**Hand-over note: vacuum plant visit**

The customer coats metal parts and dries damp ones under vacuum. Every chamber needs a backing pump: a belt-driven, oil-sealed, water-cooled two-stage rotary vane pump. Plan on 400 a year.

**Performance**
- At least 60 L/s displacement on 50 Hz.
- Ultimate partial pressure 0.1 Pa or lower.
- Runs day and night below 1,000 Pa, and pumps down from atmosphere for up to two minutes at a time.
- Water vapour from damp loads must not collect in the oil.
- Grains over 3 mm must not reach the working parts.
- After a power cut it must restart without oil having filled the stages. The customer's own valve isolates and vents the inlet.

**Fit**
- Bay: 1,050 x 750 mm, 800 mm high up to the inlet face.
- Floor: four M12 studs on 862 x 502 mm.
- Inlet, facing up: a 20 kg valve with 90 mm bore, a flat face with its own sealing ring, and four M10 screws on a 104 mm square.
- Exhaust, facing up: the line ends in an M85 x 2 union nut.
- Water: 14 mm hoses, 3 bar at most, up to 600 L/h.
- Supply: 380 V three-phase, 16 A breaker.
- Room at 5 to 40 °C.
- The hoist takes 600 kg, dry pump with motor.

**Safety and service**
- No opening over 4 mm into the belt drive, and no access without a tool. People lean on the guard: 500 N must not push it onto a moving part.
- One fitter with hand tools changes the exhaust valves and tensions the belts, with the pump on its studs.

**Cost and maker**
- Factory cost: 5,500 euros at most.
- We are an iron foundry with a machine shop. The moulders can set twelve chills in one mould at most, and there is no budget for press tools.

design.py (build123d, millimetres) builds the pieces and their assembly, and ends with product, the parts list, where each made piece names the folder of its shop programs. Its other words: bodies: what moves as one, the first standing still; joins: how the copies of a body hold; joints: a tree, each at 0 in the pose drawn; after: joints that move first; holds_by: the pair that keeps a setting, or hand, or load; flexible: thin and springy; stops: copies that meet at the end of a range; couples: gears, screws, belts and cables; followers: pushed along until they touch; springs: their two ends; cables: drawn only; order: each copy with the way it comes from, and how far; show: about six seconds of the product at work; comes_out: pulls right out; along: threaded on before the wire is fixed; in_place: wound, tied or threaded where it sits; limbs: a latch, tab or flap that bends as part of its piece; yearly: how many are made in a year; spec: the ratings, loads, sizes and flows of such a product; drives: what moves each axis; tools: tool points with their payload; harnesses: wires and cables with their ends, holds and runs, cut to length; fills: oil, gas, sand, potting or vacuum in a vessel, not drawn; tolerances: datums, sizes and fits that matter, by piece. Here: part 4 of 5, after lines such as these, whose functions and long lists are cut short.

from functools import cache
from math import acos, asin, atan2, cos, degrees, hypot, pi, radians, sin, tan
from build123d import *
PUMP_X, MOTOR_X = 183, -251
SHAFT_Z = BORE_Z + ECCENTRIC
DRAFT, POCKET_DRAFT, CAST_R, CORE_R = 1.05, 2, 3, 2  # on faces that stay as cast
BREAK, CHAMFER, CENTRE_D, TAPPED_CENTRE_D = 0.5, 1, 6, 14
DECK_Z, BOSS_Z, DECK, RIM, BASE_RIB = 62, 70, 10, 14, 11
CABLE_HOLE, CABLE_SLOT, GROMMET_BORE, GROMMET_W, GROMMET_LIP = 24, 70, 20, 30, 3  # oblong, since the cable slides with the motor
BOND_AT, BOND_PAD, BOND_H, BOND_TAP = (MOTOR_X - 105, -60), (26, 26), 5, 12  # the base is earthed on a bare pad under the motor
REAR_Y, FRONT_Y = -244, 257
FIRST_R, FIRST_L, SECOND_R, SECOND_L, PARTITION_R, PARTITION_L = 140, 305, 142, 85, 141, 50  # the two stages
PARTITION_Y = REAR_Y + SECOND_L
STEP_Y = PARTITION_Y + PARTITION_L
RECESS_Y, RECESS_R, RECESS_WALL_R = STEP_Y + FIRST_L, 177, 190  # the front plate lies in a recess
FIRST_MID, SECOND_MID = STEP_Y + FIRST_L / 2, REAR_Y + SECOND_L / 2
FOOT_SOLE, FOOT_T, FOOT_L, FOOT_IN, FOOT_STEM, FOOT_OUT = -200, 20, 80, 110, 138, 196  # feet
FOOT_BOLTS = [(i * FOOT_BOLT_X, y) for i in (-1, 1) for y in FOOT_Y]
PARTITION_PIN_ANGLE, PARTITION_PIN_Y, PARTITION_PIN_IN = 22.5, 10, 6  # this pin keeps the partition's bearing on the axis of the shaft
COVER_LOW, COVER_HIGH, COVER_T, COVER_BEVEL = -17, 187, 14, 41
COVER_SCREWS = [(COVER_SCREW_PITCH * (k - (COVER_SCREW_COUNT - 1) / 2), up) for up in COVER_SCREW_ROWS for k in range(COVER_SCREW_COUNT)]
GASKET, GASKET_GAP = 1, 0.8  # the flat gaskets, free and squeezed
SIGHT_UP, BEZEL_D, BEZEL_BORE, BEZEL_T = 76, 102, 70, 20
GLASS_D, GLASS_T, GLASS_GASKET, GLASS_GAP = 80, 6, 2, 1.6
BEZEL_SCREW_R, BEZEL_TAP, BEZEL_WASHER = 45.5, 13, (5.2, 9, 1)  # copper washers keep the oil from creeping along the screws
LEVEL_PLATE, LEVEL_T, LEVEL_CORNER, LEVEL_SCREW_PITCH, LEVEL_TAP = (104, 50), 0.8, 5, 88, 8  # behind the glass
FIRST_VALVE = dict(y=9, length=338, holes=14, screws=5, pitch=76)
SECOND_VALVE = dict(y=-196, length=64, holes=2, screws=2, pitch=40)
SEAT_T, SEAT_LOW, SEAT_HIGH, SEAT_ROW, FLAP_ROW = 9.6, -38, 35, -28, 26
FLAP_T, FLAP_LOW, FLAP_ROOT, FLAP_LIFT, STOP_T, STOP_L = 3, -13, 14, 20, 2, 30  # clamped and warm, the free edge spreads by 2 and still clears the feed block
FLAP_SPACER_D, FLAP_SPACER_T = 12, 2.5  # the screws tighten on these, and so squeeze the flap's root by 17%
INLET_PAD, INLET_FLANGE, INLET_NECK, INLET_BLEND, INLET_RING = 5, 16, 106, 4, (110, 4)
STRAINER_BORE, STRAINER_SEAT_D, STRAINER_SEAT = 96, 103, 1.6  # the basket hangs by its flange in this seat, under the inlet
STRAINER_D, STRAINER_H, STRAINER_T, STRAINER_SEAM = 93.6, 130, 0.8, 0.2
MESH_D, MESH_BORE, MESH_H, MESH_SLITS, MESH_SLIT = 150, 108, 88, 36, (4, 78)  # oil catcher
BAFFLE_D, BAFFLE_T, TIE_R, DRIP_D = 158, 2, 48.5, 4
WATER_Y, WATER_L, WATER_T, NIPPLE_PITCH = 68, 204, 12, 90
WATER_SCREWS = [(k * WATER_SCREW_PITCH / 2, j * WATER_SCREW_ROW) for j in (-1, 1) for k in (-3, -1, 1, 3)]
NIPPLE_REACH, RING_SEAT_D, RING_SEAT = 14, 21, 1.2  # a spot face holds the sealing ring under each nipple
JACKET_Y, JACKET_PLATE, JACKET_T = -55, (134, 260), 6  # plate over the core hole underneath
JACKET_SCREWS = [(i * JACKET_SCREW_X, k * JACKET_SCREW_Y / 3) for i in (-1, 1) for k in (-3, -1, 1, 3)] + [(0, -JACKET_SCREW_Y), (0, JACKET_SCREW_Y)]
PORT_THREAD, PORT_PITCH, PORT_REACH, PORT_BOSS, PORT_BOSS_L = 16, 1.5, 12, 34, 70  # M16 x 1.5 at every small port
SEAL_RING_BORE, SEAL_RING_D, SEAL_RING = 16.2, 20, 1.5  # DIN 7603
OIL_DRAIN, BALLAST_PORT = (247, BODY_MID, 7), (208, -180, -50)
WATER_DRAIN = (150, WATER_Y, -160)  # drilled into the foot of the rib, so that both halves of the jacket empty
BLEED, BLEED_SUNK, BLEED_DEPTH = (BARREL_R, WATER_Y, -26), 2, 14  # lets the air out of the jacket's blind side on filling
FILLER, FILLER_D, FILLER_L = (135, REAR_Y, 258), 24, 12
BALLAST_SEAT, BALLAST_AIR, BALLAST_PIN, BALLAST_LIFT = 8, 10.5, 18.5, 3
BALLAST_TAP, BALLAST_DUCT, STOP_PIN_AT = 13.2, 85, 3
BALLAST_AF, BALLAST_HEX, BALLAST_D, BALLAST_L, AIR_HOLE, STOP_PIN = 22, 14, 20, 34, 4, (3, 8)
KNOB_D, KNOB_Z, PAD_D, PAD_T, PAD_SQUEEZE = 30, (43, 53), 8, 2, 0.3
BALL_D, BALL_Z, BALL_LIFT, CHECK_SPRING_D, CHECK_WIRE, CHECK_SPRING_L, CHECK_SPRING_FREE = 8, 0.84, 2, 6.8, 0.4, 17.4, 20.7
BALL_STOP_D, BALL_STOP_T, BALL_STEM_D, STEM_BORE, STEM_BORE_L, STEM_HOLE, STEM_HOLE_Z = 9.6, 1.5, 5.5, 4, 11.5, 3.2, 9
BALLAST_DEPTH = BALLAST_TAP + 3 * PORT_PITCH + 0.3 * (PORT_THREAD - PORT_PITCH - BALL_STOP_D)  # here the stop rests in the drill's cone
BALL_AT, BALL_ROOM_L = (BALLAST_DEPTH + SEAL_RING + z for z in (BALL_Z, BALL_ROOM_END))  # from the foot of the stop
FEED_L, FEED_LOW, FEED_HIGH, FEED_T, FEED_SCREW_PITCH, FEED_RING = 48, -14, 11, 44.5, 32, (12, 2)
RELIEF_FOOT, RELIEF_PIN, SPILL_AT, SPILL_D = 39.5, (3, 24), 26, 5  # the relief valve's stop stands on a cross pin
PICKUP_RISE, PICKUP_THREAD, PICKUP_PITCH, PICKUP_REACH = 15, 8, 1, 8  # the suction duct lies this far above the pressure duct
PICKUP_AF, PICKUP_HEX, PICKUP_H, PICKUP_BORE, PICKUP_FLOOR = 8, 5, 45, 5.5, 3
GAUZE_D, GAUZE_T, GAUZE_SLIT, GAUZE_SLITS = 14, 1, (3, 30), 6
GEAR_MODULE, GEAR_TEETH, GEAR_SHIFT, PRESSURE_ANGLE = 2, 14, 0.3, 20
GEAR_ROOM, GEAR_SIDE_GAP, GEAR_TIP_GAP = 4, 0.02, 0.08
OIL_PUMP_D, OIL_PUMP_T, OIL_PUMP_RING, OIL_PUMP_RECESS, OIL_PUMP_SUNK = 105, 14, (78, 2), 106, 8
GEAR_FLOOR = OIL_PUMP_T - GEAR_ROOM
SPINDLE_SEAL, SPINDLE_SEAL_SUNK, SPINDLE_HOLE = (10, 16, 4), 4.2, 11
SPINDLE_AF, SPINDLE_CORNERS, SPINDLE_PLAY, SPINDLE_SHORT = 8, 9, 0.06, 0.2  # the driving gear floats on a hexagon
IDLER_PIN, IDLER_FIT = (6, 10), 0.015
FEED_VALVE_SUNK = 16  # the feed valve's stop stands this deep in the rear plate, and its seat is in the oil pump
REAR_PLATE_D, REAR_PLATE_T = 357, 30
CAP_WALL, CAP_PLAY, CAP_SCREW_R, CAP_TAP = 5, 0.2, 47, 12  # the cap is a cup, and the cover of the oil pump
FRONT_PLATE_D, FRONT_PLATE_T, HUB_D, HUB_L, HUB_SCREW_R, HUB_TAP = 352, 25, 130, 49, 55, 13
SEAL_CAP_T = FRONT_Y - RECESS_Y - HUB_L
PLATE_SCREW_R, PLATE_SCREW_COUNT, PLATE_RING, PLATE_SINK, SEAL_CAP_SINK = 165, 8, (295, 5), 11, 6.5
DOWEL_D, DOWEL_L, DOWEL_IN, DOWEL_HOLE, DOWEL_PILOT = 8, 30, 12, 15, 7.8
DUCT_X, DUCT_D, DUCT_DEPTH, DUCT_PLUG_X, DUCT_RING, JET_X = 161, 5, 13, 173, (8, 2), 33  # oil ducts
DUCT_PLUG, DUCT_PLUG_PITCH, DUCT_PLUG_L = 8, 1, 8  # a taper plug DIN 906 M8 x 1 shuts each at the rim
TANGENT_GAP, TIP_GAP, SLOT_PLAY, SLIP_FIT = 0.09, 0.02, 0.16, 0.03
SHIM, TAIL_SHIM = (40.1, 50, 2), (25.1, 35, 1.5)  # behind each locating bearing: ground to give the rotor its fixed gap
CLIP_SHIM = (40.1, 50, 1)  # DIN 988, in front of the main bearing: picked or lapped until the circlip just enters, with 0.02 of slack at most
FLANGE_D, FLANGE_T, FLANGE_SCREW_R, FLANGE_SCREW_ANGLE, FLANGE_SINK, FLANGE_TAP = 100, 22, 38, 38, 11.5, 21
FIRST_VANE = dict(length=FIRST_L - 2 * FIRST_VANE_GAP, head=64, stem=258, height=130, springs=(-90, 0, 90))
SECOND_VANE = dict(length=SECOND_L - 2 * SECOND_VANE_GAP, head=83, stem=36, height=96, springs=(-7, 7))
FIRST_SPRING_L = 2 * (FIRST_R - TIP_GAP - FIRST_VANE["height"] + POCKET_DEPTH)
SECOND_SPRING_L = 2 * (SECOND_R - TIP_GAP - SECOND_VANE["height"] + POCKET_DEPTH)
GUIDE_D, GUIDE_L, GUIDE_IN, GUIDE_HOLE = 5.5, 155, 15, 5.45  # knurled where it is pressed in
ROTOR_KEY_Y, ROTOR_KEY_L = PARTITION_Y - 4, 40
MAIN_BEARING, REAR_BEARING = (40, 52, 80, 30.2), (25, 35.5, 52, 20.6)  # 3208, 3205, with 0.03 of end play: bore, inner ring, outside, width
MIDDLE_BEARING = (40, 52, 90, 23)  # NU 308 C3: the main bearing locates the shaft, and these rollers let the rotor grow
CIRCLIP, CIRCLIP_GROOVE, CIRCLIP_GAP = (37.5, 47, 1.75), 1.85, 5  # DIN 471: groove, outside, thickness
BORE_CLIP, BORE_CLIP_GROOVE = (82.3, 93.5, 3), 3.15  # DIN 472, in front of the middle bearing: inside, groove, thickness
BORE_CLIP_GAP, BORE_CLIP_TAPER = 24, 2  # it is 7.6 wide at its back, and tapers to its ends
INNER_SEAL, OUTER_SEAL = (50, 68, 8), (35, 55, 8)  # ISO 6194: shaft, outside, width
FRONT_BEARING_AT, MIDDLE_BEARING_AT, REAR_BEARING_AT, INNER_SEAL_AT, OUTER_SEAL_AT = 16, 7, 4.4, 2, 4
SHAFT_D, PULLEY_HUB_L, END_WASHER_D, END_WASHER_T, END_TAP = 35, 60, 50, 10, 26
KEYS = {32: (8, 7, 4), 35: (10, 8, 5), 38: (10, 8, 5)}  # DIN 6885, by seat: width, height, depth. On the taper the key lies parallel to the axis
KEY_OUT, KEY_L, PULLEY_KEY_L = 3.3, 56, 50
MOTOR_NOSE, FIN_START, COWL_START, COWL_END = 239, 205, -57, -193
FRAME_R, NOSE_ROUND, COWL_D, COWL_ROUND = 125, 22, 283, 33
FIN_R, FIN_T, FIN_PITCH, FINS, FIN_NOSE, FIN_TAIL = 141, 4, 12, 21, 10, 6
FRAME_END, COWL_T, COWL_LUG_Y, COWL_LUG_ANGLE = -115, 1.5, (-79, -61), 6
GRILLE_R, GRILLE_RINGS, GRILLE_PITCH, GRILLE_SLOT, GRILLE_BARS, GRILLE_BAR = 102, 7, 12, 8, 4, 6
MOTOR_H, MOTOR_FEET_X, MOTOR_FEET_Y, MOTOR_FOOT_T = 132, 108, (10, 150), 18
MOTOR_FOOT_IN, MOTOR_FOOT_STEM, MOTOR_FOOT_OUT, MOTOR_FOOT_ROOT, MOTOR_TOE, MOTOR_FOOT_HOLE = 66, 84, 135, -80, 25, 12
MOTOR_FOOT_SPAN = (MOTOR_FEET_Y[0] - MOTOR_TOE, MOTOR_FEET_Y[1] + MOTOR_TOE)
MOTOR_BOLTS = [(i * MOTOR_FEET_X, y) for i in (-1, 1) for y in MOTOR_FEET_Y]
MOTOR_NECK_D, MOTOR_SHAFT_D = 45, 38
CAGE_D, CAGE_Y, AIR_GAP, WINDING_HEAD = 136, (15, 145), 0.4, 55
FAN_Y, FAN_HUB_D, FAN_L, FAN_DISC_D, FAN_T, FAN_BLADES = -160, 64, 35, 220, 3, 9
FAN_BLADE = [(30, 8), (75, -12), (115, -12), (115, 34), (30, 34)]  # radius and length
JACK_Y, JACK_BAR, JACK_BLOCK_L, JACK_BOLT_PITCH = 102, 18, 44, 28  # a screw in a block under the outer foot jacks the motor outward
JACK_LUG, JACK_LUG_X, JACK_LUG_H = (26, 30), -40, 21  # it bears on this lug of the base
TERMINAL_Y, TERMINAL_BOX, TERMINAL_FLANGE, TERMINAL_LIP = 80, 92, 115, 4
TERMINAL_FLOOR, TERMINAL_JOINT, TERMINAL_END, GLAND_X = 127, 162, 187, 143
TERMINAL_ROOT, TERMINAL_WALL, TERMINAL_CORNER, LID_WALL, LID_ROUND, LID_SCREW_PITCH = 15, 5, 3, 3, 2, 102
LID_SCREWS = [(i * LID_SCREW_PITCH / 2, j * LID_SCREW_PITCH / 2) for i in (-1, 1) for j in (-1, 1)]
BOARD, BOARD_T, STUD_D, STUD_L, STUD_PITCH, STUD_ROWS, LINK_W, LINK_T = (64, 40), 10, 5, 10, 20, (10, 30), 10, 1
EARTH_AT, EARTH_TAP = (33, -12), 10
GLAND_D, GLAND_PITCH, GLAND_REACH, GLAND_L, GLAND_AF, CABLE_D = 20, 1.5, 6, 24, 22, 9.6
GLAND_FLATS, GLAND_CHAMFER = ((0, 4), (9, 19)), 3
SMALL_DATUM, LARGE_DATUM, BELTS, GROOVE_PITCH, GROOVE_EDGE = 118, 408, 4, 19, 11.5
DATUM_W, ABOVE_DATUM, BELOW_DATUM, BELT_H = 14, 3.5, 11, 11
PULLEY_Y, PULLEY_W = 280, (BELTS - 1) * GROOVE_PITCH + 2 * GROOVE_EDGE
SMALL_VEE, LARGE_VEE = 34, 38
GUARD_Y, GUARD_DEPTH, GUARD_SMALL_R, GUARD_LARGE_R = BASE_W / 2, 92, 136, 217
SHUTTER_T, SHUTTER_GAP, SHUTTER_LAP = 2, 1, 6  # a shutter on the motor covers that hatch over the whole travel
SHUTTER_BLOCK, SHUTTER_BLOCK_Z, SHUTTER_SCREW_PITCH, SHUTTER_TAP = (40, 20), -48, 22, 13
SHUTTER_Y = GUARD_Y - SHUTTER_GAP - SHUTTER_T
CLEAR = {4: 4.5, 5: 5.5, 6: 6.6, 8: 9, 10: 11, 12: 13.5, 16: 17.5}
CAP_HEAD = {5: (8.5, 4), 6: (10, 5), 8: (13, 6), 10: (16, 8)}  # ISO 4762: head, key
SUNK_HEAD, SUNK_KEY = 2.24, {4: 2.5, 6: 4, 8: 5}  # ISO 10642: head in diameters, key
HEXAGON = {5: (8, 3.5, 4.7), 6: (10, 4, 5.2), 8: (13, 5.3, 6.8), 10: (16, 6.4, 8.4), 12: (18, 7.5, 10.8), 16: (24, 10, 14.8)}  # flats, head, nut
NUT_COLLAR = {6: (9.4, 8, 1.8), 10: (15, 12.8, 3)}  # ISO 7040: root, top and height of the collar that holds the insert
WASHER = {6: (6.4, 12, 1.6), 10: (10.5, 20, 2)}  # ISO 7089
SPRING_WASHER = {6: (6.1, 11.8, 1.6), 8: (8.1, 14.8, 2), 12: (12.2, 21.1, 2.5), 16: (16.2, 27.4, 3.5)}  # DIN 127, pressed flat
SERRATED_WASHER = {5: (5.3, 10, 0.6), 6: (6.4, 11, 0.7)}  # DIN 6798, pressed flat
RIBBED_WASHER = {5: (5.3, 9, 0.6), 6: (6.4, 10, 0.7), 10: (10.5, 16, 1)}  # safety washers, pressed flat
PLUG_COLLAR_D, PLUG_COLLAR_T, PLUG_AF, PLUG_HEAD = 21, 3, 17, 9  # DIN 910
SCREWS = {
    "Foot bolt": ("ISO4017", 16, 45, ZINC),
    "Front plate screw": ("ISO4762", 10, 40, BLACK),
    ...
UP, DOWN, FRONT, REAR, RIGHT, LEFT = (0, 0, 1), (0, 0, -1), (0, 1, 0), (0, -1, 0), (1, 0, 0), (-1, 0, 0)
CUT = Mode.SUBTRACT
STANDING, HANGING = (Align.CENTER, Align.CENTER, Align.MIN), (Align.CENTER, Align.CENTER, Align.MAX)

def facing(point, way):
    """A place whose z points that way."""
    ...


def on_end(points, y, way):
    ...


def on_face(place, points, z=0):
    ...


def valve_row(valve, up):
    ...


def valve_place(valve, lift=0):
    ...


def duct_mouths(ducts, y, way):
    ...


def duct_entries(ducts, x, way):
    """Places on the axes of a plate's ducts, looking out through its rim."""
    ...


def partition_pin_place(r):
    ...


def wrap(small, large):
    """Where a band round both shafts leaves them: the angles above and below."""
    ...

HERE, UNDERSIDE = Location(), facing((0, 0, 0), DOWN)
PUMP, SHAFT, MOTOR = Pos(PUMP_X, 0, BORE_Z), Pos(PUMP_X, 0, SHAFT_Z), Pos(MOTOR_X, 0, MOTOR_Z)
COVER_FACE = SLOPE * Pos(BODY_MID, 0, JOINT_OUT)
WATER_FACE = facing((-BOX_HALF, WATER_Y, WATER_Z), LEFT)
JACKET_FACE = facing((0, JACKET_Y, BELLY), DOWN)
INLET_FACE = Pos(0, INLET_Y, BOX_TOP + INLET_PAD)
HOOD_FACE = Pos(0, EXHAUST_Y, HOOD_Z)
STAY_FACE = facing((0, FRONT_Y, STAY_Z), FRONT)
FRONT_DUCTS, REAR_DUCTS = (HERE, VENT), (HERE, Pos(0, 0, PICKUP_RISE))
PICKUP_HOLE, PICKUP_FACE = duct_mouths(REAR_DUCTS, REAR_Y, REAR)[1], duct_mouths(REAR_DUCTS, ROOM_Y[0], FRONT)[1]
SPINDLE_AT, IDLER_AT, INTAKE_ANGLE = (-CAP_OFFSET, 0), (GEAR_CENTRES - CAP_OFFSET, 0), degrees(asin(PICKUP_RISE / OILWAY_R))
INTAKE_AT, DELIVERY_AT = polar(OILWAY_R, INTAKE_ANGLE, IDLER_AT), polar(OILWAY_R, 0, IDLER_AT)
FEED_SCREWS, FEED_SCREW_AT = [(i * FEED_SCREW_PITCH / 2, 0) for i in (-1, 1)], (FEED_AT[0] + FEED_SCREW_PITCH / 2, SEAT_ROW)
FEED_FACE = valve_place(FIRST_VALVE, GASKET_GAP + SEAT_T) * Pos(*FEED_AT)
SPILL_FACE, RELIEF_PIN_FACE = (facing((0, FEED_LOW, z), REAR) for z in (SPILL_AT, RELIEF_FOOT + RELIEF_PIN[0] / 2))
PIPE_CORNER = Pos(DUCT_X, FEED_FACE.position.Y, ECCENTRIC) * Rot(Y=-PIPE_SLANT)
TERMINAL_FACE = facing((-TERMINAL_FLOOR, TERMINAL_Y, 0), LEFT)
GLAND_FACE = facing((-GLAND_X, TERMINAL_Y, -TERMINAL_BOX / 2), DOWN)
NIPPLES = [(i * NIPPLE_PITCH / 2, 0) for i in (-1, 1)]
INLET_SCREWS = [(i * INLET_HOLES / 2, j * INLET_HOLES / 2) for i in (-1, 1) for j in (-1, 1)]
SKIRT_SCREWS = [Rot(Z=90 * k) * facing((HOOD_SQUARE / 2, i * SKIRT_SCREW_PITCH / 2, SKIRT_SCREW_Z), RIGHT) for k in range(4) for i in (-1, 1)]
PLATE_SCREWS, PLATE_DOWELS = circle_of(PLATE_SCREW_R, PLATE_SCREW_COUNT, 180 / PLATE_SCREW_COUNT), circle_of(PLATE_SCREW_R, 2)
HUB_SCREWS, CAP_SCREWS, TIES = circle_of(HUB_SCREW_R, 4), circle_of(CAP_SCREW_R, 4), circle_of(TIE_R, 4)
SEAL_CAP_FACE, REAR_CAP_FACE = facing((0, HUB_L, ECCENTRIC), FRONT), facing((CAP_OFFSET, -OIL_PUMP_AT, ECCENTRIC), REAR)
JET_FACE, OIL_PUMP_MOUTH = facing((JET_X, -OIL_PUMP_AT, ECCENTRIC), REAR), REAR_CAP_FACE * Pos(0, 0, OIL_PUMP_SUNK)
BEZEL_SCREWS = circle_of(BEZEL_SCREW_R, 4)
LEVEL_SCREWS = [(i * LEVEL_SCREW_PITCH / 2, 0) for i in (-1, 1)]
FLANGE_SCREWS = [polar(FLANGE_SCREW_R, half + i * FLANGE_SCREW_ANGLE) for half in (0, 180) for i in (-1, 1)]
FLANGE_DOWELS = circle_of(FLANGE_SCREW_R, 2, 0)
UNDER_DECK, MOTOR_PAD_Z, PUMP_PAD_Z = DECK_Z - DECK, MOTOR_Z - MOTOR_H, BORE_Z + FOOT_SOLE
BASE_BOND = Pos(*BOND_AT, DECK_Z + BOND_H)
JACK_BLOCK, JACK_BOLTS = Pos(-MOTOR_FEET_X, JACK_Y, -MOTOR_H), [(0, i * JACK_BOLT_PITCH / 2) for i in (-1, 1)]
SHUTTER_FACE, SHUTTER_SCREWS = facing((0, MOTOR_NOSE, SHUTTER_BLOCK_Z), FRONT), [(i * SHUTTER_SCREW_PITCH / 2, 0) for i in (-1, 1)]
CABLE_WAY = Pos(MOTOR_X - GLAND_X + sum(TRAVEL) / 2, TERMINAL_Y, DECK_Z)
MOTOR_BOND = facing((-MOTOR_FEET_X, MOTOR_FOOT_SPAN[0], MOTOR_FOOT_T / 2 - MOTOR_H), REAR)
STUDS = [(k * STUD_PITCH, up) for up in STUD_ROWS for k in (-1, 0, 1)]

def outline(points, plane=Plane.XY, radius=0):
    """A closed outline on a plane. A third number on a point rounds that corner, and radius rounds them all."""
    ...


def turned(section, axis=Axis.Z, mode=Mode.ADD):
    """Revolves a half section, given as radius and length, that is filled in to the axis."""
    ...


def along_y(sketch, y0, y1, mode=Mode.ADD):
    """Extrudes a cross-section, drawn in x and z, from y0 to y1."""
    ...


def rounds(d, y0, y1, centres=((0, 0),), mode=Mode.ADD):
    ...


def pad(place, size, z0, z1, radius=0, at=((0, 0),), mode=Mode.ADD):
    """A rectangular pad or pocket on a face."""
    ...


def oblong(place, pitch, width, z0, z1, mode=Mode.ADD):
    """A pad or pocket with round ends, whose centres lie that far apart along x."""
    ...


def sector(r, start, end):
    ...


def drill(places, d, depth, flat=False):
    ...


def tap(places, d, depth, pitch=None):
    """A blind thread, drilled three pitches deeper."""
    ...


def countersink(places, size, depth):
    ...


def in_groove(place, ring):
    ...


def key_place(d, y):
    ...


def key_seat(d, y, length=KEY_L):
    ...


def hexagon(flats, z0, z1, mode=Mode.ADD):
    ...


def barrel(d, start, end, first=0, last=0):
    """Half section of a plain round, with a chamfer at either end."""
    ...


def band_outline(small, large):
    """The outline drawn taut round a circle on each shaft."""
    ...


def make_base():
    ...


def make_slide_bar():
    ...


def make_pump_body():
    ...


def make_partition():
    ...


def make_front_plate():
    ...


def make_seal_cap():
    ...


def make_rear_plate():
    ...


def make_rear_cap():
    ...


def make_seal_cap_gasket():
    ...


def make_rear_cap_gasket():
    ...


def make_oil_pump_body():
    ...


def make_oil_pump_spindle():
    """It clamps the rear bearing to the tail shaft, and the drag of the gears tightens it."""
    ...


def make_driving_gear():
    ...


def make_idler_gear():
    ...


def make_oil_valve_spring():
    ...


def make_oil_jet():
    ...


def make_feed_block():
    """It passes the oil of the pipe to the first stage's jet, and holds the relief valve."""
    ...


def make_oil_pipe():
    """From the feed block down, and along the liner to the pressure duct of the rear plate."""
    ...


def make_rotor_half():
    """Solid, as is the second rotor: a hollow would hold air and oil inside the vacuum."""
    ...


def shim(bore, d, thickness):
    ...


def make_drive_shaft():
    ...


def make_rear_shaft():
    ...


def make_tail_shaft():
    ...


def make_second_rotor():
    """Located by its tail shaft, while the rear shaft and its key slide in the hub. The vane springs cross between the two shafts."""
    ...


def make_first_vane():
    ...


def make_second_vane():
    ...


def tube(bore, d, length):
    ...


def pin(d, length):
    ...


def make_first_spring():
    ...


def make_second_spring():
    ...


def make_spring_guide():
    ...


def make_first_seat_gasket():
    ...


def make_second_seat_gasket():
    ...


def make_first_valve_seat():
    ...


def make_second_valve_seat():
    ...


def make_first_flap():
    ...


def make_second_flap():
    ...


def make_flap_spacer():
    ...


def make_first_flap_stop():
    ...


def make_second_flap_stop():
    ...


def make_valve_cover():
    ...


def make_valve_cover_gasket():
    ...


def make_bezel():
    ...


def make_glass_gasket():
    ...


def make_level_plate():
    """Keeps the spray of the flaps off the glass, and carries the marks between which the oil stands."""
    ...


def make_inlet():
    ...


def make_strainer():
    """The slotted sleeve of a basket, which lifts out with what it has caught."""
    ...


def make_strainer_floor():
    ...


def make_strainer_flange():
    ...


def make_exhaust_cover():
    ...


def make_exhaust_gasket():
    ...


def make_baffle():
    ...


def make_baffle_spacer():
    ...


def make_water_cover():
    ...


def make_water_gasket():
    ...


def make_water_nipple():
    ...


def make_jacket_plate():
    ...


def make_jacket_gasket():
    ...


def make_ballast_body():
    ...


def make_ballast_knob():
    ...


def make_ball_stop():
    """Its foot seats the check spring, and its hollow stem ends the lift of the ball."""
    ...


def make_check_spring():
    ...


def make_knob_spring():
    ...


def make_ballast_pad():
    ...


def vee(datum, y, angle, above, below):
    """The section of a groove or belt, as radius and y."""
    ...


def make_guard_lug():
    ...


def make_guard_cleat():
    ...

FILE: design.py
# ---- The bought motor
def make_motor():
    sole, box = -MOTOR_H, TERMINAL_JOINT - TERMINAL_FLOOR
    fin = outline([(COWL_START, FRAME_R - FIN_T), (FIN_START, FRAME_R - FIN_T), (FIN_START, FIN_R - FIN_NOSE),
                   (FIN_START - FIN_NOSE, FIN_R), (COWL_START + FIN_TAIL, FIN_R), (COWL_START, FIN_R - FIN_TAIL)], Plane.YZ)
    foot = [(MOTOR_FOOT_IN, sole), (MOTOR_FOOT_OUT, sole), (MOTOR_FOOT_OUT, sole + MOTOR_FOOT_T), (MOTOR_FOOT_STEM, sole + MOTOR_FOOT_T),
            (MOTOR_FOOT_STEM, MOTOR_FOOT_ROOT), (MOTOR_FOOT_IN, MOTOR_FOOT_ROOT)]
    with BuildPart() as motor:
        rounds(2 * FRAME_R, FRAME_END, MOTOR_NOSE)
        fillet(motor.edges().filter_by(GeomType.CIRCLE), NOSE_ROUND)
        for k in range(FINS):
            extrude(Rot(Y=(k - FINS // 2) * FIN_PITCH) * fin, FIN_T / 2, both=True)
        for angle in range(45, 360, 90):  # lugs that carry the cowl
            along_y(sector(COWL_D / 2 - COWL_T, angle - COWL_LUG_ANGLE / 2, angle + COWL_LUG_ANGLE / 2), *COWL_LUG_Y)
        for side in (-1, 1):
            along_y(outline([(side * x, z) for x, z in foot]), *MOTOR_FOOT_SPAN)
        drill(on_face(HERE, MOTOR_BOLTS, sole + MOTOR_FOOT_T), MOTOR_FOOT_HOLE, MOTOR_FOOT_T)
        drill(on_face(JACK_BLOCK, JACK_BOLTS, MOTOR_FOOT_T), CLEAR[8], MOTOR_FOOT_T)
        tap(on_face(SHUTTER_FACE, SHUTTER_SCREWS), 6, SHUTTER_TAP)
        pad(TERMINAL_FACE, (TERMINAL_BOX, TERMINAL_BOX), -TERMINAL_ROOT, box)
        pad(TERMINAL_FACE, (TERMINAL_FLANGE, TERMINAL_FLANGE), box - TERMINAL_LIP, box, TERMINAL_CORNER)
        pad(TERMINAL_FACE, 2 * [TERMINAL_BOX - 2 * TERMINAL_WALL], 0, box, TERMINAL_CORNER, mode=CUT)
        drill(on_face(TERMINAL_FACE, LID_SCREWS, box), 4, TERMINAL_LIP, flat=True)
        tap(on_face(TERMINAL_FACE, [EARTH_AT]), 5, EARTH_TAP)
        tap([MOTOR_BOND], 6, BOND_TAP)
        drill([GLAND_FACE], GLAND_D, TERMINAL_WALL, flat=True)
        rounds(MOTOR_NECK_D + 0.1, FAN_Y, MOTOR_NOSE, mode=CUT)
        rounds(CAGE_D + 2 * AIR_GAP, CAGE_Y[0] - WINDING_HEAD, CAGE_Y[1] + WINDING_HEAD, mode=CUT)
    return motor.part


def make_motor_shaft():
    with BuildPart() as shaft:
        turned([*barrel(MOTOR_NECK_D, FAN_Y, PULLEY_Y, last=BREAK), *barrel(MOTOR_SHAFT_D, PULLEY_Y, PULLEY_Y + PULLEY_W, last=CHAMFER)], Axis.Y)
        rounds(CAGE_D, *CAGE_Y)
        key_seat(MOTOR_SHAFT_D, PULLEY_Y + PULLEY_W / 2)
    return shaft.part


def make_motor_fan():
    with BuildPart() as fan:
        rounds(FAN_HUB_D, 0, FAN_L)
        rounds(FAN_DISC_D, FAN_L - FAN_T, FAN_L)
        for k in range(FAN_BLADES):
            extrude(Rot(Y=k * 360 / FAN_BLADES) * outline(FAN_BLADE), FAN_T / 2, both=True)
        rounds(MOTOR_NECK_D, 0, FAN_L, mode=CUT)
    return fan.part


def make_fan_cowl():
    with BuildPart() as cowl:
        rounds(COWL_D, COWL_END, COWL_START)
        fillet(cowl.edges().sort_by(Axis.Y)[0], COWL_ROUND)
        offset(amount=-COWL_T, openings=cowl.faces().sort_by(Axis.Y)[-1])
        with BuildSketch(Plane.XZ.offset(-COWL_END)):  # air grille
            for k in range(GRILLE_RINGS):
                Circle(GRILLE_R - k * GRILLE_PITCH)
                Circle(GRILLE_R - k * GRILLE_PITCH - GRILLE_SLOT, mode=CUT)
            for k in range(GRILLE_BARS):
                Rectangle(COWL_D, GRILLE_BAR, rotation=k * 180 / GRILLE_BARS, mode=CUT)
        extrude(amount=-COWL_T, mode=CUT)
    return cowl.part


def make_terminal_lid():
    depth = TERMINAL_END - TERMINAL_JOINT
    with BuildPart() as lid:
        Box(TERMINAL_BOX, TERMINAL_BOX, depth, align=STANDING)
        fillet(lid.edges().group_by(Axis.Z)[-1], LID_ROUND)
        pad(HERE, (TERMINAL_FLANGE, TERMINAL_FLANGE), 0, TERMINAL_LIP, TERMINAL_CORNER)
        pad(HERE, 2 * [TERMINAL_BOX - 2 * LID_WALL], 0, depth - LID_WALL, TERMINAL_CORNER, mode=CUT)
        countersink(on_face(HERE, LID_SCREWS, TERMINAL_LIP), 4, TERMINAL_LIP)
    return lid.part


def make_terminal_board():
    with BuildPart() as board:
        pad(HERE, BOARD, 0, BOARD_T, TERMINAL_CORNER, [(0, sum(STUD_ROWS) / 2)])
        with Locations(*on_face(HERE, STUDS, BOARD_T)):
            Cylinder(STUD_D / 2, STUD_L, align=STANDING)
    return board.part


def make_delta_link():
    with BuildPart() as link:
        with BuildSketch():
            SlotCenterToCenter(STUD_PITCH, LINK_W, rotation=90)
            with GridLocations(0, STUD_PITCH, 1, 2):
                Circle(CLEAR[STUD_D] / 2, mode=CUT)
        extrude(amount=LINK_T)
    return link.part


def make_cable_gland():
    with BuildPart() as gland:
        turned(barrel(GLAND_D, -GLAND_REACH, GLAND_L, last=GLAND_CHAMFER))
        for span in GLAND_FLATS:
            hexagon(GLAND_AF, *span)
        Hole(CABLE_D / 2)
    return gland.part


# ---- Other bought parts
def make_belt():
    path = (Plane.XZ * band_outline(SMALL_DATUM / 2, LARGE_DATUM / 2)).wire()
    section = Pos(PUMP_X, 0, SHAFT_Z) * Rot(Y=-wrap(SMALL_DATUM / 2, LARGE_DATUM / 2)[0]) * outline(vee(LARGE_DATUM, 0, LARGE_VEE, ABOVE_DATUM, BELT_H - ABOVE_DATUM))
    with BuildPart() as belt:
        sweep(section, path)
    return belt.part


def make_grommet():
    with BuildPart() as grommet:
        oblong(HERE, CABLE_SLOT, CABLE_HOLE, -DECK, 0)
        for z in (-DECK - GROMMET_LIP, 0):
            oblong(HERE, CABLE_SLOT, GROMMET_W, z, z + GROMMET_LIP)
        levels = grommet.edges().group_by(Axis.Z)
        chamfer(levels[0] + levels[-1], 2 * CHAMFER)
        oblong(HERE, CABLE_SLOT, GROMMET_BORE, -DECK - GROMMET_LIP, GROMMET_LIP, CUT)
    return grommet.part


def make_oil_strainer():
    length = PICKUP_H - PICKUP_HEX
    with BuildPart() as strainer:
        Cylinder(GAUZE_D / 2, length, align=STANDING)
        hexagon(PICKUP_AF, length, PICKUP_H)
        shank(PICKUP_THREAD, PICKUP_REACH)
        turned([*barrel(PICKUP_BORE, -PICKUP_REACH, PICKUP_FLOOR), *barrel(GAUZE_D - 2 * GAUZE_T, PICKUP_FLOOR, length - PICKUP_FLOOR)], mode=CUT)
        with Locations((0, 0, length / 2)), PolarLocations(GAUZE_D / 2, GAUZE_SLITS, 180 / GAUZE_SLITS):
            Box(4 * GAUZE_T, *GAUZE_SLIT, mode=CUT)
    return strainer.part


def make_oil_mesh():
    with BuildPart() as mesh:
        add(tube(MESH_BORE, MESH_D, MESH_H))
        with Locations((0, 0, MESH_H / 2)), PolarLocations((MESH_BORE + MESH_D) / 4, MESH_SLITS):
            Box(MESH_D - MESH_BORE, *MESH_SLIT, mode=CUT)
    return mesh.part


def disc(d, thickness):
    with BuildPart() as plate:
        Cylinder(d / 2, thickness, align=STANDING)
    return plate.part


def shank(d, length):
    revolve(outline([(0, 0), (d / 2, 0), (d / 2, 0.6 - length), (d / 2 - 0.6, -length), (0, -length)], Plane.XZ), Axis.Z)


@cache
def cap_screw(d, length):
    with BuildPart() as body:
        Cylinder(CAP_HEAD[d][0] / 2, d, align=STANDING)
        chamfer(body.edges().sort_by(Axis.Z)[-1], d / 10)
        hexagon(CAP_HEAD[d][1], 0.45 * d, d, CUT)
        shank(d, length)
    return body.part


@cache
def sunk_screw(d, length):
    with BuildPart() as body:
        Cone(d / 2, SUNK_HEAD * d / 2, (SUNK_HEAD - 1) * d / 2, align=HANGING)
        shank(d, length)
        hexagon(SUNK_KEY[d], -0.44 * d, 0, CUT)
    return body.part


@cache
def hex_bolt(d, length):
    with BuildPart() as bolt:
        hexagon(HEXAGON[d][0], 0, HEXAGON[d][1])
        shank(d, length)
    return bolt.part


@cache
def set_screw(d, length):
    with BuildPart() as body:
        shank(d, length)
        hexagon(d / 2, -0.39 * min(d, length), 0, CUT)
    return body.part


@cache
def clinch_stud(d, length):
    with BuildPart() as body:
        turned(barrel(d, 0, length, last=d / 10))
    return body.part

@cache
def threaded_rod(d, length):
    with BuildPart() as body:
        shank(d, length)
    return body.part


def screw(name):
    standard, d, length, _ = SCREWS[name]
    return {"ISO4762": cap_screw, "ISO10642": sunk_screw, "ISO4017": hex_bolt, "ISO4026": set_screw, "STUD": clinch_stud, "ROD": threaded_rod}[standard](d, length)


@cache
def nut(d):
    with BuildPart() as body:
        hexagon(HEXAGON[d][0], 0, HEXAGON[d][2])
        Hole(d / 2)
    return body.part


@cache
def lock_nut(d):
    root, top, height = NUT_COLLAR[d]
    with BuildPart() as body:
        add(nut(d))
        with Locations((0, 0, HEXAGON[d][2])):
            Cone(root / 2, top / 2, height, align=STANDING)
        Hole(d / 2)
    return body.part


@cache
def washer(d):
    return tube(*WASHER[d])


@cache
def spring_washer(d):
    return tube(*SPRING_WASHER[d])


@cache
def serrated_washer(d):
    return tube(*SERRATED_WASHER[d])


@cache
def ribbed_washer(d):
    return tube(*RIBBED_WASHER[d])


@cache
def o_ring(bore, cord):
    with BuildPart() as ring:
        Torus((bore + cord) / 2, cord / 2)
    return ring.part


def bearing(bore, ring, d, width):
    with BuildPart() as inner:
        turned(barrel(ring, 0, width))
        turned(barrel(bore, 0, width, -CHAMFER, -CHAMFER), mode=CUT)
    with BuildPart() as outer:
        turned(barrel(d, 0, width, CHAMFER, CHAMFER))
        Hole(ring / 2 + 0.3)
    return inner.part, outer.part


def lip_seal(shaft, d, width):
    """Its back stands on z = 0, and its lip looks up towards the oil."""
    r, wall = shaft / 2, width / 4
    with BuildPart() as seal:
        revolve(outline([(r + wall / 2, 0), (d / 2, 0), (d / 2, width), (d / 2 - wall, width), (d / 2 - wall, wall), (r + 1.5 * wall, wall),
                         (r + 1.5 * wall, width - wall / 2), (r, width - wall / 2), (r, width - 1.5 * wall)], Plane.XZ), Axis.Z)
    return seal.part


def parallel_key(d, length=KEY_L):
    with BuildPart() as key:
        with BuildSketch():
            SlotOverall(length, KEYS[d][0])
        extrude(amount=KEYS[d][1])
    return key.part


def circlip(bore, d, thickness, gap, taper=0):
    with BuildPart() as clip:
        with BuildSketch():
            Circle(d / 2)
            with Locations((taper, 0)):
                Circle(bore / 2, mode=CUT)
            Rectangle(d, gap, align=(Align.MIN, Align.CENTER), mode=CUT)
        extrude(amount=thickness)
    return clip.part


def make_drain_plug():
    with BuildPart() as plug:
        Cylinder(PLUG_COLLAR_D / 2, PLUG_COLLAR_T, align=STANDING)
        hexagon(PLUG_AF, PLUG_COLLAR_T, PLUG_HEAD)
        shank(PORT_THREAD, PORT_REACH)
    return plug.part


def make_check_ball():
    with BuildPart() as ball:
        Sphere(BALL_D / 2)
    return ball.part


# ---- Where the pieces stand in the machine
FRONT_PLATE, REAR_PLATE = PUMP * Pos(0, RECESS_Y), PUMP * Pos(0, REAR_Y)
PARTITION = PUMP * Pos(0, PARTITION_Y)
PARTITION_PIN = PARTITION * partition_pin_place(PARTITION_R - PARTITION_PIN_IN)
PLATES = ((FRONT_PLATE, REAR, FRONT_DUCTS), (REAR_PLATE, FRONT, REAR_DUCTS))
SEAL_CAP, OIL_PUMP = FRONT_PLATE * SEAL_CAP_FACE, REAR_PLATE * REAR_CAP_FACE * Pos(0, 0, GASKET_GAP)
REAR_CAP, GEARS = OIL_PUMP * Pos(0, 0, OIL_PUMP_T), OIL_PUMP * Pos(0, 0, GEAR_FLOOR + GEAR_SIDE_GAP)
COVER = PUMP * COVER_FACE * Pos(0, 0, GASKET_GAP)
SIGHT, LEVEL = COVER * Pos(0, SIGHT_UP, COVER_T), COVER * Pos(0, SIGHT_UP, -LEVEL_T)
INLET, HOOD, WATER, JACKET, STAY = (PUMP * face for face in (INLET_FACE, HOOD_FACE, WATER_FACE, JACKET_FACE, STAY_FACE))
PORTS = [PUMP * facing(port, RIGHT) for port in (OIL_DRAIN, WATER_DRAIN, BALLAST_PORT)]
BALLAST = PORTS[2] * Pos(0, 0, SEAL_RING)
FEED, BASKET = PUMP * FEED_FACE, INLET * Pos(0, 0, -STRAINER_SEAT)
CHECKS = {"check ball": PORTS[2] * Pos(0, 0, -BALLAST_DEPTH), "feed ball": OIL_PUMP * Pos(*DELIVERY_AT, -GASKET_GAP - FEED_VALVE_SUNK),
          "relief ball": FEED * Pos(0, 0, RELIEF_FOOT) * UNDERSIDE}
JACK_Z = MOTOR_PAD_Z - JACK_BAR / 2
JACK_TIP = facing((MOTOR_X + JACK_LUG_X - JACK_LUG[0] / 2 + (JACK_Z - SCREWS["Jack screw"][1] / 2 - DECK_Z) * tan(radians(POCKET_DRAFT)), JACK_Y, JACK_Z), LEFT)
ON_SHUTTER = MOTOR * SHUTTER_FACE * Pos(0, 0, SHUTTER_Y + SHUTTER_T - MOTOR_NOSE)
TERMINALS = MOTOR * TERMINAL_FACE
LID = TERMINALS * Pos(0, 0, TERMINAL_JOINT - TERMINAL_FLOOR)
BONDS = (MOTOR * MOTOR_BOND, BASE_BOND)
GUARD = Pos(0, GUARD_Y)
ROTOR_ENDS = ((RECESS_Y, FRONT), (STEP_Y, REAR))
ON_SEAT, ON_FLAP = GASKET_GAP + SEAT_T, GASKET_GAP + SEAT_T + FLAP_SPACER_T
ON_MOTOR_KEY = MOTOR_SHAFT_D / 2 - KEYS[MOTOR_SHAFT_D][2] + KEYS[MOTOR_SHAFT_D][1]
FLIP = Rot(X=180)


def on_shaft(y, way=FRONT):
    return SHAFT * facing((0, y, 0), way)


if __name__ == "__main__":
    main_inner, main_outer = bearing(*MAIN_BEARING)
    middle_inner, middle_outer = bearing(*MIDDLE_BEARING)
    rear_inner, rear_outer = bearing(*REAR_BEARING)
    main_seat = on_shaft(RECESS_Y + FRONT_BEARING_AT)
    middle_seat, rear_seat = on_shaft(STEP_Y - MIDDLE_BEARING_AT, REAR), on_shaft(REAR_Y - REAR_BEARING_AT, REAR)
    rotor_half, first_vane, second_vane = make_rotor_half(), make_first_vane(), make_second_vane()
    first_spring, second_spring, guide = make_first_spring(), make_second_spring(), make_spring_guide()
    glass_gasket, spacer, nipple, plug = make_glass_gasket(), make_baffle_spacer(), make_water_nipple(), make_drain_plug()
    belt, lug, cleat, link = make_belt(), make_guard_lug(), make_guard_cleat(), make_delta_link()
    dowel, sealing_ring = pin(DOWEL_D, DOWEL_L), tube(SEAL_RING_BORE, SEAL_RING_D, SEAL_RING)
    valves, flap_spacer = (FIRST_VALVE, SECOND_VALVE), make_flap_spacer()
    ball, ball_stop, oil_spring, slide_bar = make_check_ball(), make_ball_stop(), make_oil_valve_spring(), make_slide_bar()
    rotor_screws = [place for y, way in ROTOR_ENDS for place in on_face(on_shaft(y, way), FLANGE_SCREWS, -FLANGE_SINK)]
    seat_screws = [place for valve in valves for place in on_face(PUMP * valve_place(valve, ON_SEAT), valve_row(valve, SEAT_ROW))][1:]
    feed_screws = on_face(FEED, FEED_SCREWS, FEED_T)
    flap_screws = [place for valve in valves for place in on_face(PUMP * valve_place(valve, ON_FLAP + STOP_T), valve_row(valve, FLAP_ROW))]
    level_screws = [place * FLIP for place in on_face(LEVEL, LEVEL_SCREWS)]
    assembly = Compound(children=[
        HERE * make_base(),  # Base-1
        CABLE_WAY * make_grommet(),  # Grommet-1
        PUMP * make_pump_body(),  # Pump body-1
        *[place * spring_washer(16) for place in on_face(PUMP, FOOT_BOLTS, FOOT_SOLE + FOOT_T)],  # Foot washer
        *[place * screw("Foot bolt") for place in on_face(PUMP, FOOT_BOLTS, FOOT_SOLE + FOOT_T + SPRING_WASHER[16][2])],  # Foot bolt
        PARTITION * make_partition(),  # Partition-1
        PARTITION_PIN * dowel,  # Partition pin-1
        FRONT_PLATE * make_front_plate(),  # Front plate-1
        REAR_PLATE * make_rear_plate(),  # Rear plate-1
        *[in_groove(plate * facing((0, 0, 0), way), PLATE_RING) * o_ring(*PLATE_RING) for plate, way, _ in PLATES],  # Plate ring
        *[in_groove(plate * place, DUCT_RING) * o_ring(*DUCT_RING) for plate, way, ducts in PLATES for place in duct_mouths(ducts, 0, way)],  # Duct ring
        *[plate * place * set_screw(DUCT_PLUG, DUCT_PLUG_L) for plate, way, ducts in PLATES for place in duct_entries(ducts, DUCT_PLUG_X, way)],  # Duct plug
        *[plate * place * dowel for plate, way, _ in PLATES for place in on_end(PLATE_DOWELS, way[1] * (DOWEL_IN - DOWEL_L), way)],  # Plate dowel
        *[FRONT_PLATE * place * screw("Front plate screw") for place in on_end(PLATE_SCREWS, FRONT_PLATE_T, FRONT)],  # Front plate screw
        *[REAR_PLATE * place * screw("Rear plate screw") for place in on_end(PLATE_SCREWS, PLATE_SINK - REAR_PLATE_T, REAR)],  # Rear plate screw
        SEAL_CAP * make_seal_cap_gasket(),  # Seal cap gasket-1
        SEAL_CAP * make_seal_cap(),  # Seal cap-1
        *[place * screw("Seal cap screw") for place in on_face(SEAL_CAP, HUB_SCREWS, SEAL_CAP_T - SEAL_CAP_SINK)],  # Seal cap screw
        on_shaft(RECESS_Y + INNER_SEAL_AT) * lip_seal(*INNER_SEAL),  # Inner shaft seal-1
        SEAL_CAP * Pos(0, 0, OUTER_SEAL_AT + OUTER_SEAL[2]) * FLIP * lip_seal(*OUTER_SEAL),  # Outer shaft seal-1
        REAR_PLATE * REAR_CAP_FACE * make_rear_cap_gasket(),  # Rear cap gasket-1
        OIL_PUMP * make_oil_pump_body(),  # Oil pump body-1
        OIL_PUMP * Pos(*SPINDLE_AT, GEAR_FLOOR - SPINDLE_SEAL_SUNK) * lip_seal(*SPINDLE_SEAL),  # Spindle seal-1
        REAR_CAP * Pos(*IDLER_AT, -SPINDLE_SHORT - IDLER_PIN[1]) * pin(*IDLER_PIN),  # Idler pin-1
        GEARS * Pos(*SPINDLE_AT) * make_driving_gear(),  # Driving gear-1
        GEARS * Pos(*IDLER_AT) * Rot(Z=180 / GEAR_TEETH) * make_idler_gear(),  # Idler gear-1
        in_groove(REAR_CAP, OIL_PUMP_RING) * o_ring(*OIL_PUMP_RING),  # Oil pump ring-1
        REAR_CAP * make_rear_cap(),  # Rear cap-1
        *[place * screw("Rear cap screw") for place in on_face(REAR_CAP, CAP_SCREWS, CAP_WALL)],  # Rear cap screw
        REAR_PLATE * JET_FACE * make_oil_jet(),  # Oil jet-1
        main_seat * FLIP * shim(*SHIM),  # Rotor shim-1
        main_seat * main_inner,  # Main bearing inner ring-1
        main_seat * main_outer,  # Main bearing outer ring-1
        middle_seat * middle_inner,  # Middle bearing inner ring-1
        middle_seat * middle_outer,  # Middle bearing outer ring-1
        rear_seat * rear_inner,  # Rear bearing inner ring-1
        rear_seat * rear_outer,  # Rear bearing outer ring-1
        rear_seat * FLIP * shim(*TAIL_SHIM),  # Tail shim-1
        rear_seat * Pos(0, 0, REAR_BEARING[3]) * make_oil_pump_spindle(),  # Oil pump spindle-1
        main_seat * Pos(0, 0, MAIN_BEARING[3]) * tube(*CLIP_SHIM),  # Clip shim-1
        main_seat * Pos(0, 0, MAIN_BEARING[3] + CLIP_SHIM[2]) * circlip(*CIRCLIP, CIRCLIP_GAP),  # Circlip-1
        middle_seat * FLIP * circlip(*BORE_CLIP, BORE_CLIP_GAP, BORE_CLIP_TAPER),  # Bore circlip-1
        *[SHAFT * Pos(0, FIRST_MID) * Rot(Y=turn) * rotor_half for turn in (0, 180)],  # Rotor half
        SHAFT * Pos(0, RECESS_Y) * make_drive_shaft(),  # Drive shaft-1
        SHAFT * Pos(0, STEP_Y) * make_rear_shaft(),  # Rear shaft-1
        *[place * ribbed_washer(10) for place in rotor_screws],  # Rotor lock washer
        *[place * Pos(0, 0, RIBBED_WASHER[10][2]) * screw("Rotor screw") for place in rotor_screws],  # Rotor screw
        *[place * dowel for y, way in ROTOR_ENDS for place in on_face(on_shaft(y, way), FLANGE_DOWELS, -FLANGE_T - DOWEL_IN)],  # Rotor dowel
        *[PUMP * Rot(Y=turn) * Pos(0, FIRST_MID, FIRST_R - TIP_GAP) * first_vane for turn in (0, 180)],  # First vane
        *[PUMP * Pos(0, FIRST_MID + y, -FIRST_SPRING_L / 2) * first_spring for y in FIRST_VANE["springs"]],  # First spring
        SHAFT * Pos(0, SECOND_MID) * make_second_rotor(),  # Second rotor-1
        SHAFT * Pos(0, SECOND_MID) * make_tail_shaft(),  # Tail shaft-1
        SHAFT * key_place(SHAFT_D, ROTOR_KEY_Y) * parallel_key(SHAFT_D, ROTOR_KEY_L),  # Rotor key-1
        *[PUMP * Rot(Y=turn) * Pos(0, SECOND_MID, SECOND_R - TIP_GAP) * second_vane for turn in (0, 180)],  # Second vane
        *[PUMP * Pos(0, SECOND_MID + y, -SECOND_SPRING_L / 2) * second_spring for y in SECOND_VANE["springs"]],  # Second spring
        *[PUMP * Pos(0, SECOND_MID + y, SECOND_SPRING_L / 2 + GUIDE_IN - GUIDE_L) * guide for y in SECOND_VANE["springs"]],  # Spring guide
        PUMP * valve_place(FIRST_VALVE) * make_first_seat_gasket(),  # First seat gasket-1
        PUMP * valve_place(FIRST_VALVE, GASKET_GAP) * make_first_valve_seat(),  # First valve seat-1
        PUMP * valve_place(FIRST_VALVE, ON_SEAT) * make_first_flap(),  # First flap-1
        PUMP * valve_place(FIRST_VALVE, ON_FLAP) * make_first_flap_stop(),  # First flap stop-1
        PUMP * valve_place(SECOND_VALVE) * make_second_seat_gasket(),  # Second seat gasket-1
        PUMP * valve_place(SECOND_VALVE, GASKET_GAP) * make_second_valve_seat(),  # Second valve seat-1
        PUMP * valve_place(SECOND_VALVE, ON_SEAT) * make_second_flap(),  # Second flap-1
        PUMP * valve_place(SECOND_VALVE, ON_FLAP) * make_second_flap_stop(),  # Second flap stop-1
        *[place * Pos(0, 0, -STOP_T - FLAP_SPACER_T) * flap_spacer for place in flap_screws],  # Flap spacer
        *[place * ribbed_washer(6) for place in seat_screws + flap_screws + feed_screws],  # Valve lock washer
        *[place * Pos(0, 0, RIBBED_WASHER[6][2]) * screw("Seat screw") for place in seat_screws],  # Seat screw
        *[place * Pos(0, 0, RIBBED_WASHER[6][2]) * screw("Flap screw") for place in flap_screws],  # Flap screw
        FEED * make_feed_block(),  # Feed block-1
        in_groove(FEED * FLIP, FEED_RING) * o_ring(*FEED_RING),  # Feed ring-1
        FEED * RELIEF_PIN_FACE * FLIP * pin(*RELIEF_PIN),  # Relief pin-1
        PUMP * PICKUP_FACE * make_oil_strainer(),  # Oil strainer-1
        PUMP * PIPE_CORNER * make_oil_pipe(),  # Oil pipe-1
        *[place * Pos(0, 0, RIBBED_WASHER[6][2]) * screw("Feed screw") for place in feed_screws],  # Feed screw
        PUMP * COVER_FACE * make_valve_cover_gasket(),  # Valve cover gasket-1
        COVER * make_valve_cover(),  # Valve cover-1
        *[place * screw("Valve cover screw") for place in on_face(COVER, COVER_SCREWS, COVER_T)],  # Valve cover screw
        *[SIGHT * Pos(0, 0, z) * glass_gasket for z in (0, GLASS_GAP + GLASS_T)],  # Glass gasket
        SIGHT * Pos(0, 0, GLASS_GAP) * disc(GLASS_D, GLASS_T),  # Sight glass-1
        SIGHT * make_bezel(),  # Bezel-1
        *[place * FLIP * tube(*BEZEL_WASHER) for place in on_face(SIGHT, BEZEL_SCREWS, -COVER_T)],  # Bezel washer
        *[place * FLIP * screw("Bezel screw") for place in on_face(SIGHT, BEZEL_SCREWS, -COVER_T - BEZEL_WASHER[2])],  # Bezel screw
        LEVEL * make_level_plate(),  # Level plate-1
        *[place * ribbed_washer(5) for place in level_screws],  # Level lock washer
        *[place * Pos(0, 0, RIBBED_WASHER[5][2]) * screw("Level screw") for place in level_screws],  # Level screw
        BASKET * Pos(0, 0, -STRAINER_H) * make_strainer(),  # Strainer-1
        BASKET * Pos(0, 0, -STRAINER_H - STRAINER_T) * make_strainer_floor(),  # Strainer floor-1
        BASKET * make_strainer_flange(),  # Strainer flange-1
        INLET * make_inlet(),  # Inlet-1
        in_groove(INLET * FLIP, INLET_RING) * o_ring(*INLET_RING),  # Inlet ring-1
        *[place * screw("Inlet screw") for place in on_face(INLET, INLET_SCREWS, INLET_FLANGE)],  # Inlet screw
        HOOD * make_exhaust_gasket(),  # Exhaust gasket-1
        HOOD * make_exhaust_cover(),  # Exhaust cover-1
        *[HOOD * place * screw("Exhaust cover screw") for place in SKIRT_SCREWS],  # Exhaust cover screw
        HOOD * Pos(0, 0, -MESH_H) * make_oil_mesh(),  # Oil mesh-1
        *[place * spacer for place in on_face(HOOD, TIES, -MESH_H)],  # Baffle spacer
        HOOD * Pos(0, 0, -MESH_H) * make_baffle(),  # Baffle-1
        *[place * FLIP * ribbed_washer(6) for place in on_face(HOOD, TIES, -MESH_H - BAFFLE_T)],  # Baffle lock washer
        *[place * FLIP * screw("Baffle screw") for place in on_face(HOOD, TIES, -MESH_H - BAFFLE_T - RIBBED_WASHER[6][2])],  # Baffle screw
        WATER * make_water_gasket(),  # Water gasket-1
        WATER * Pos(0, 0, GASKET_GAP) * make_water_cover(),  # Water cover-1
        *[place * screw("Water cover screw") for place in on_face(WATER, WATER_SCREWS, GASKET_GAP + WATER_T)],  # Water cover screw
        *[place * sealing_ring for place in on_face(WATER, NIPPLES, GASKET_GAP + WATER_T - RING_SEAT)],  # Sealing ring
        *[place * nipple for place in on_face(WATER, NIPPLES, GASKET_GAP + WATER_T - RING_SEAT + SEAL_RING)],  # Water nipple
        JACKET * make_jacket_gasket(),  # Jacket gasket-1
        JACKET * Pos(0, 0, GASKET_GAP) * make_jacket_plate(),  # Jacket plate-1
        *[place * ribbed_washer(6) for place in on_face(JACKET, JACKET_SCREWS, GASKET_GAP + JACKET_T)],  # Jacket lock washer
        *[place * screw("Jacket screw") for place in on_face(JACKET, JACKET_SCREWS, GASKET_GAP + JACKET_T + RIBBED_WASHER[6][2])],  # Jacket screw
        *[port * sealing_ring for port in PORTS],  # Sealing ring
        *[port * Pos(0, 0, SEAL_RING) * plug for port in PORTS[:2]],  # Drain plug
        PUMP * facing(BLEED, RIGHT) * Pos(0, 0, -BLEED_SUNK) * set_screw(DUCT_PLUG, DUCT_PLUG_L),  # Bleed plug-1
        PUMP * facing(FILLER, REAR) * set_screw(FILLER_D, FILLER_L),  # Filler plug-1
        BALLAST * make_ballast_body(),  # Ballast body-1
        BALLAST * make_ballast_knob(),  # Ballast knob-1
        BALLAST * Pos(0, 0, BALLAST_L) * make_knob_spring(),  # Knob spring-1
        BALLAST * Pos(0, 0, BALLAST_SEAT - PAD_SQUEEZE) * make_ballast_pad(),  # Ballast pad-1
        BALLAST * facing((0, STOP_PIN_AT, BALLAST_PIN), FRONT) * pin(*STOP_PIN),  # Ballast stop pin-1
        *[place * Pos(0, 0, BALL_AT) * ball for place in CHECKS.values()],  # Check ball
        CHECKS["check ball"] * Pos(0, 0, BALL_STOP_T) * make_check_spring(),  # Check spring-1
        *[CHECKS[name] * Pos(0, 0, BALL_STOP_T) * oil_spring for name in ("feed ball", "relief ball")],  # Oil valve spring
        *[place * ball_stop for place in CHECKS.values()],  # Ball stop
        MOTOR * make_motor(),  # Motor-1
        MOTOR * make_motor_shaft(),  # Motor shaft-1
        MOTOR * Pos(0, FAN_Y) * make_motor_fan(),  # Motor fan-1
        MOTOR * make_fan_cowl(),  # Fan cowl-1
        TERMINALS * make_terminal_board(),  # Terminal board-1
        *[TERMINALS * Pos(x, sum(STUD_ROWS) / 2, BOARD_T) * link for x, _ in STUDS[:3]],  # Delta link
        *[place * nut(5) for place in on_face(TERMINALS, STUDS, BOARD_T + LINK_T)],  # Terminal nut
        TERMINALS * Pos(*EARTH_AT) * serrated_washer(5),  # Earth lock washer-1
        TERMINALS * Pos(*EARTH_AT, SERRATED_WASHER[5][2]) * screw("Earth screw"),  # Earth screw-1
        *[place * serrated_washer(6) for place in BONDS],  # Bond lock washer
        *[place * Pos(0, 0, SERRATED_WASHER[6][2]) * screw("Bond screw") for place in BONDS],  # Bond screw
        MOTOR * GLAND_FACE * Rot(Z=30) * make_cable_gland(),  # Cable gland-1
        LID * make_terminal_lid(),  # Terminal lid-1
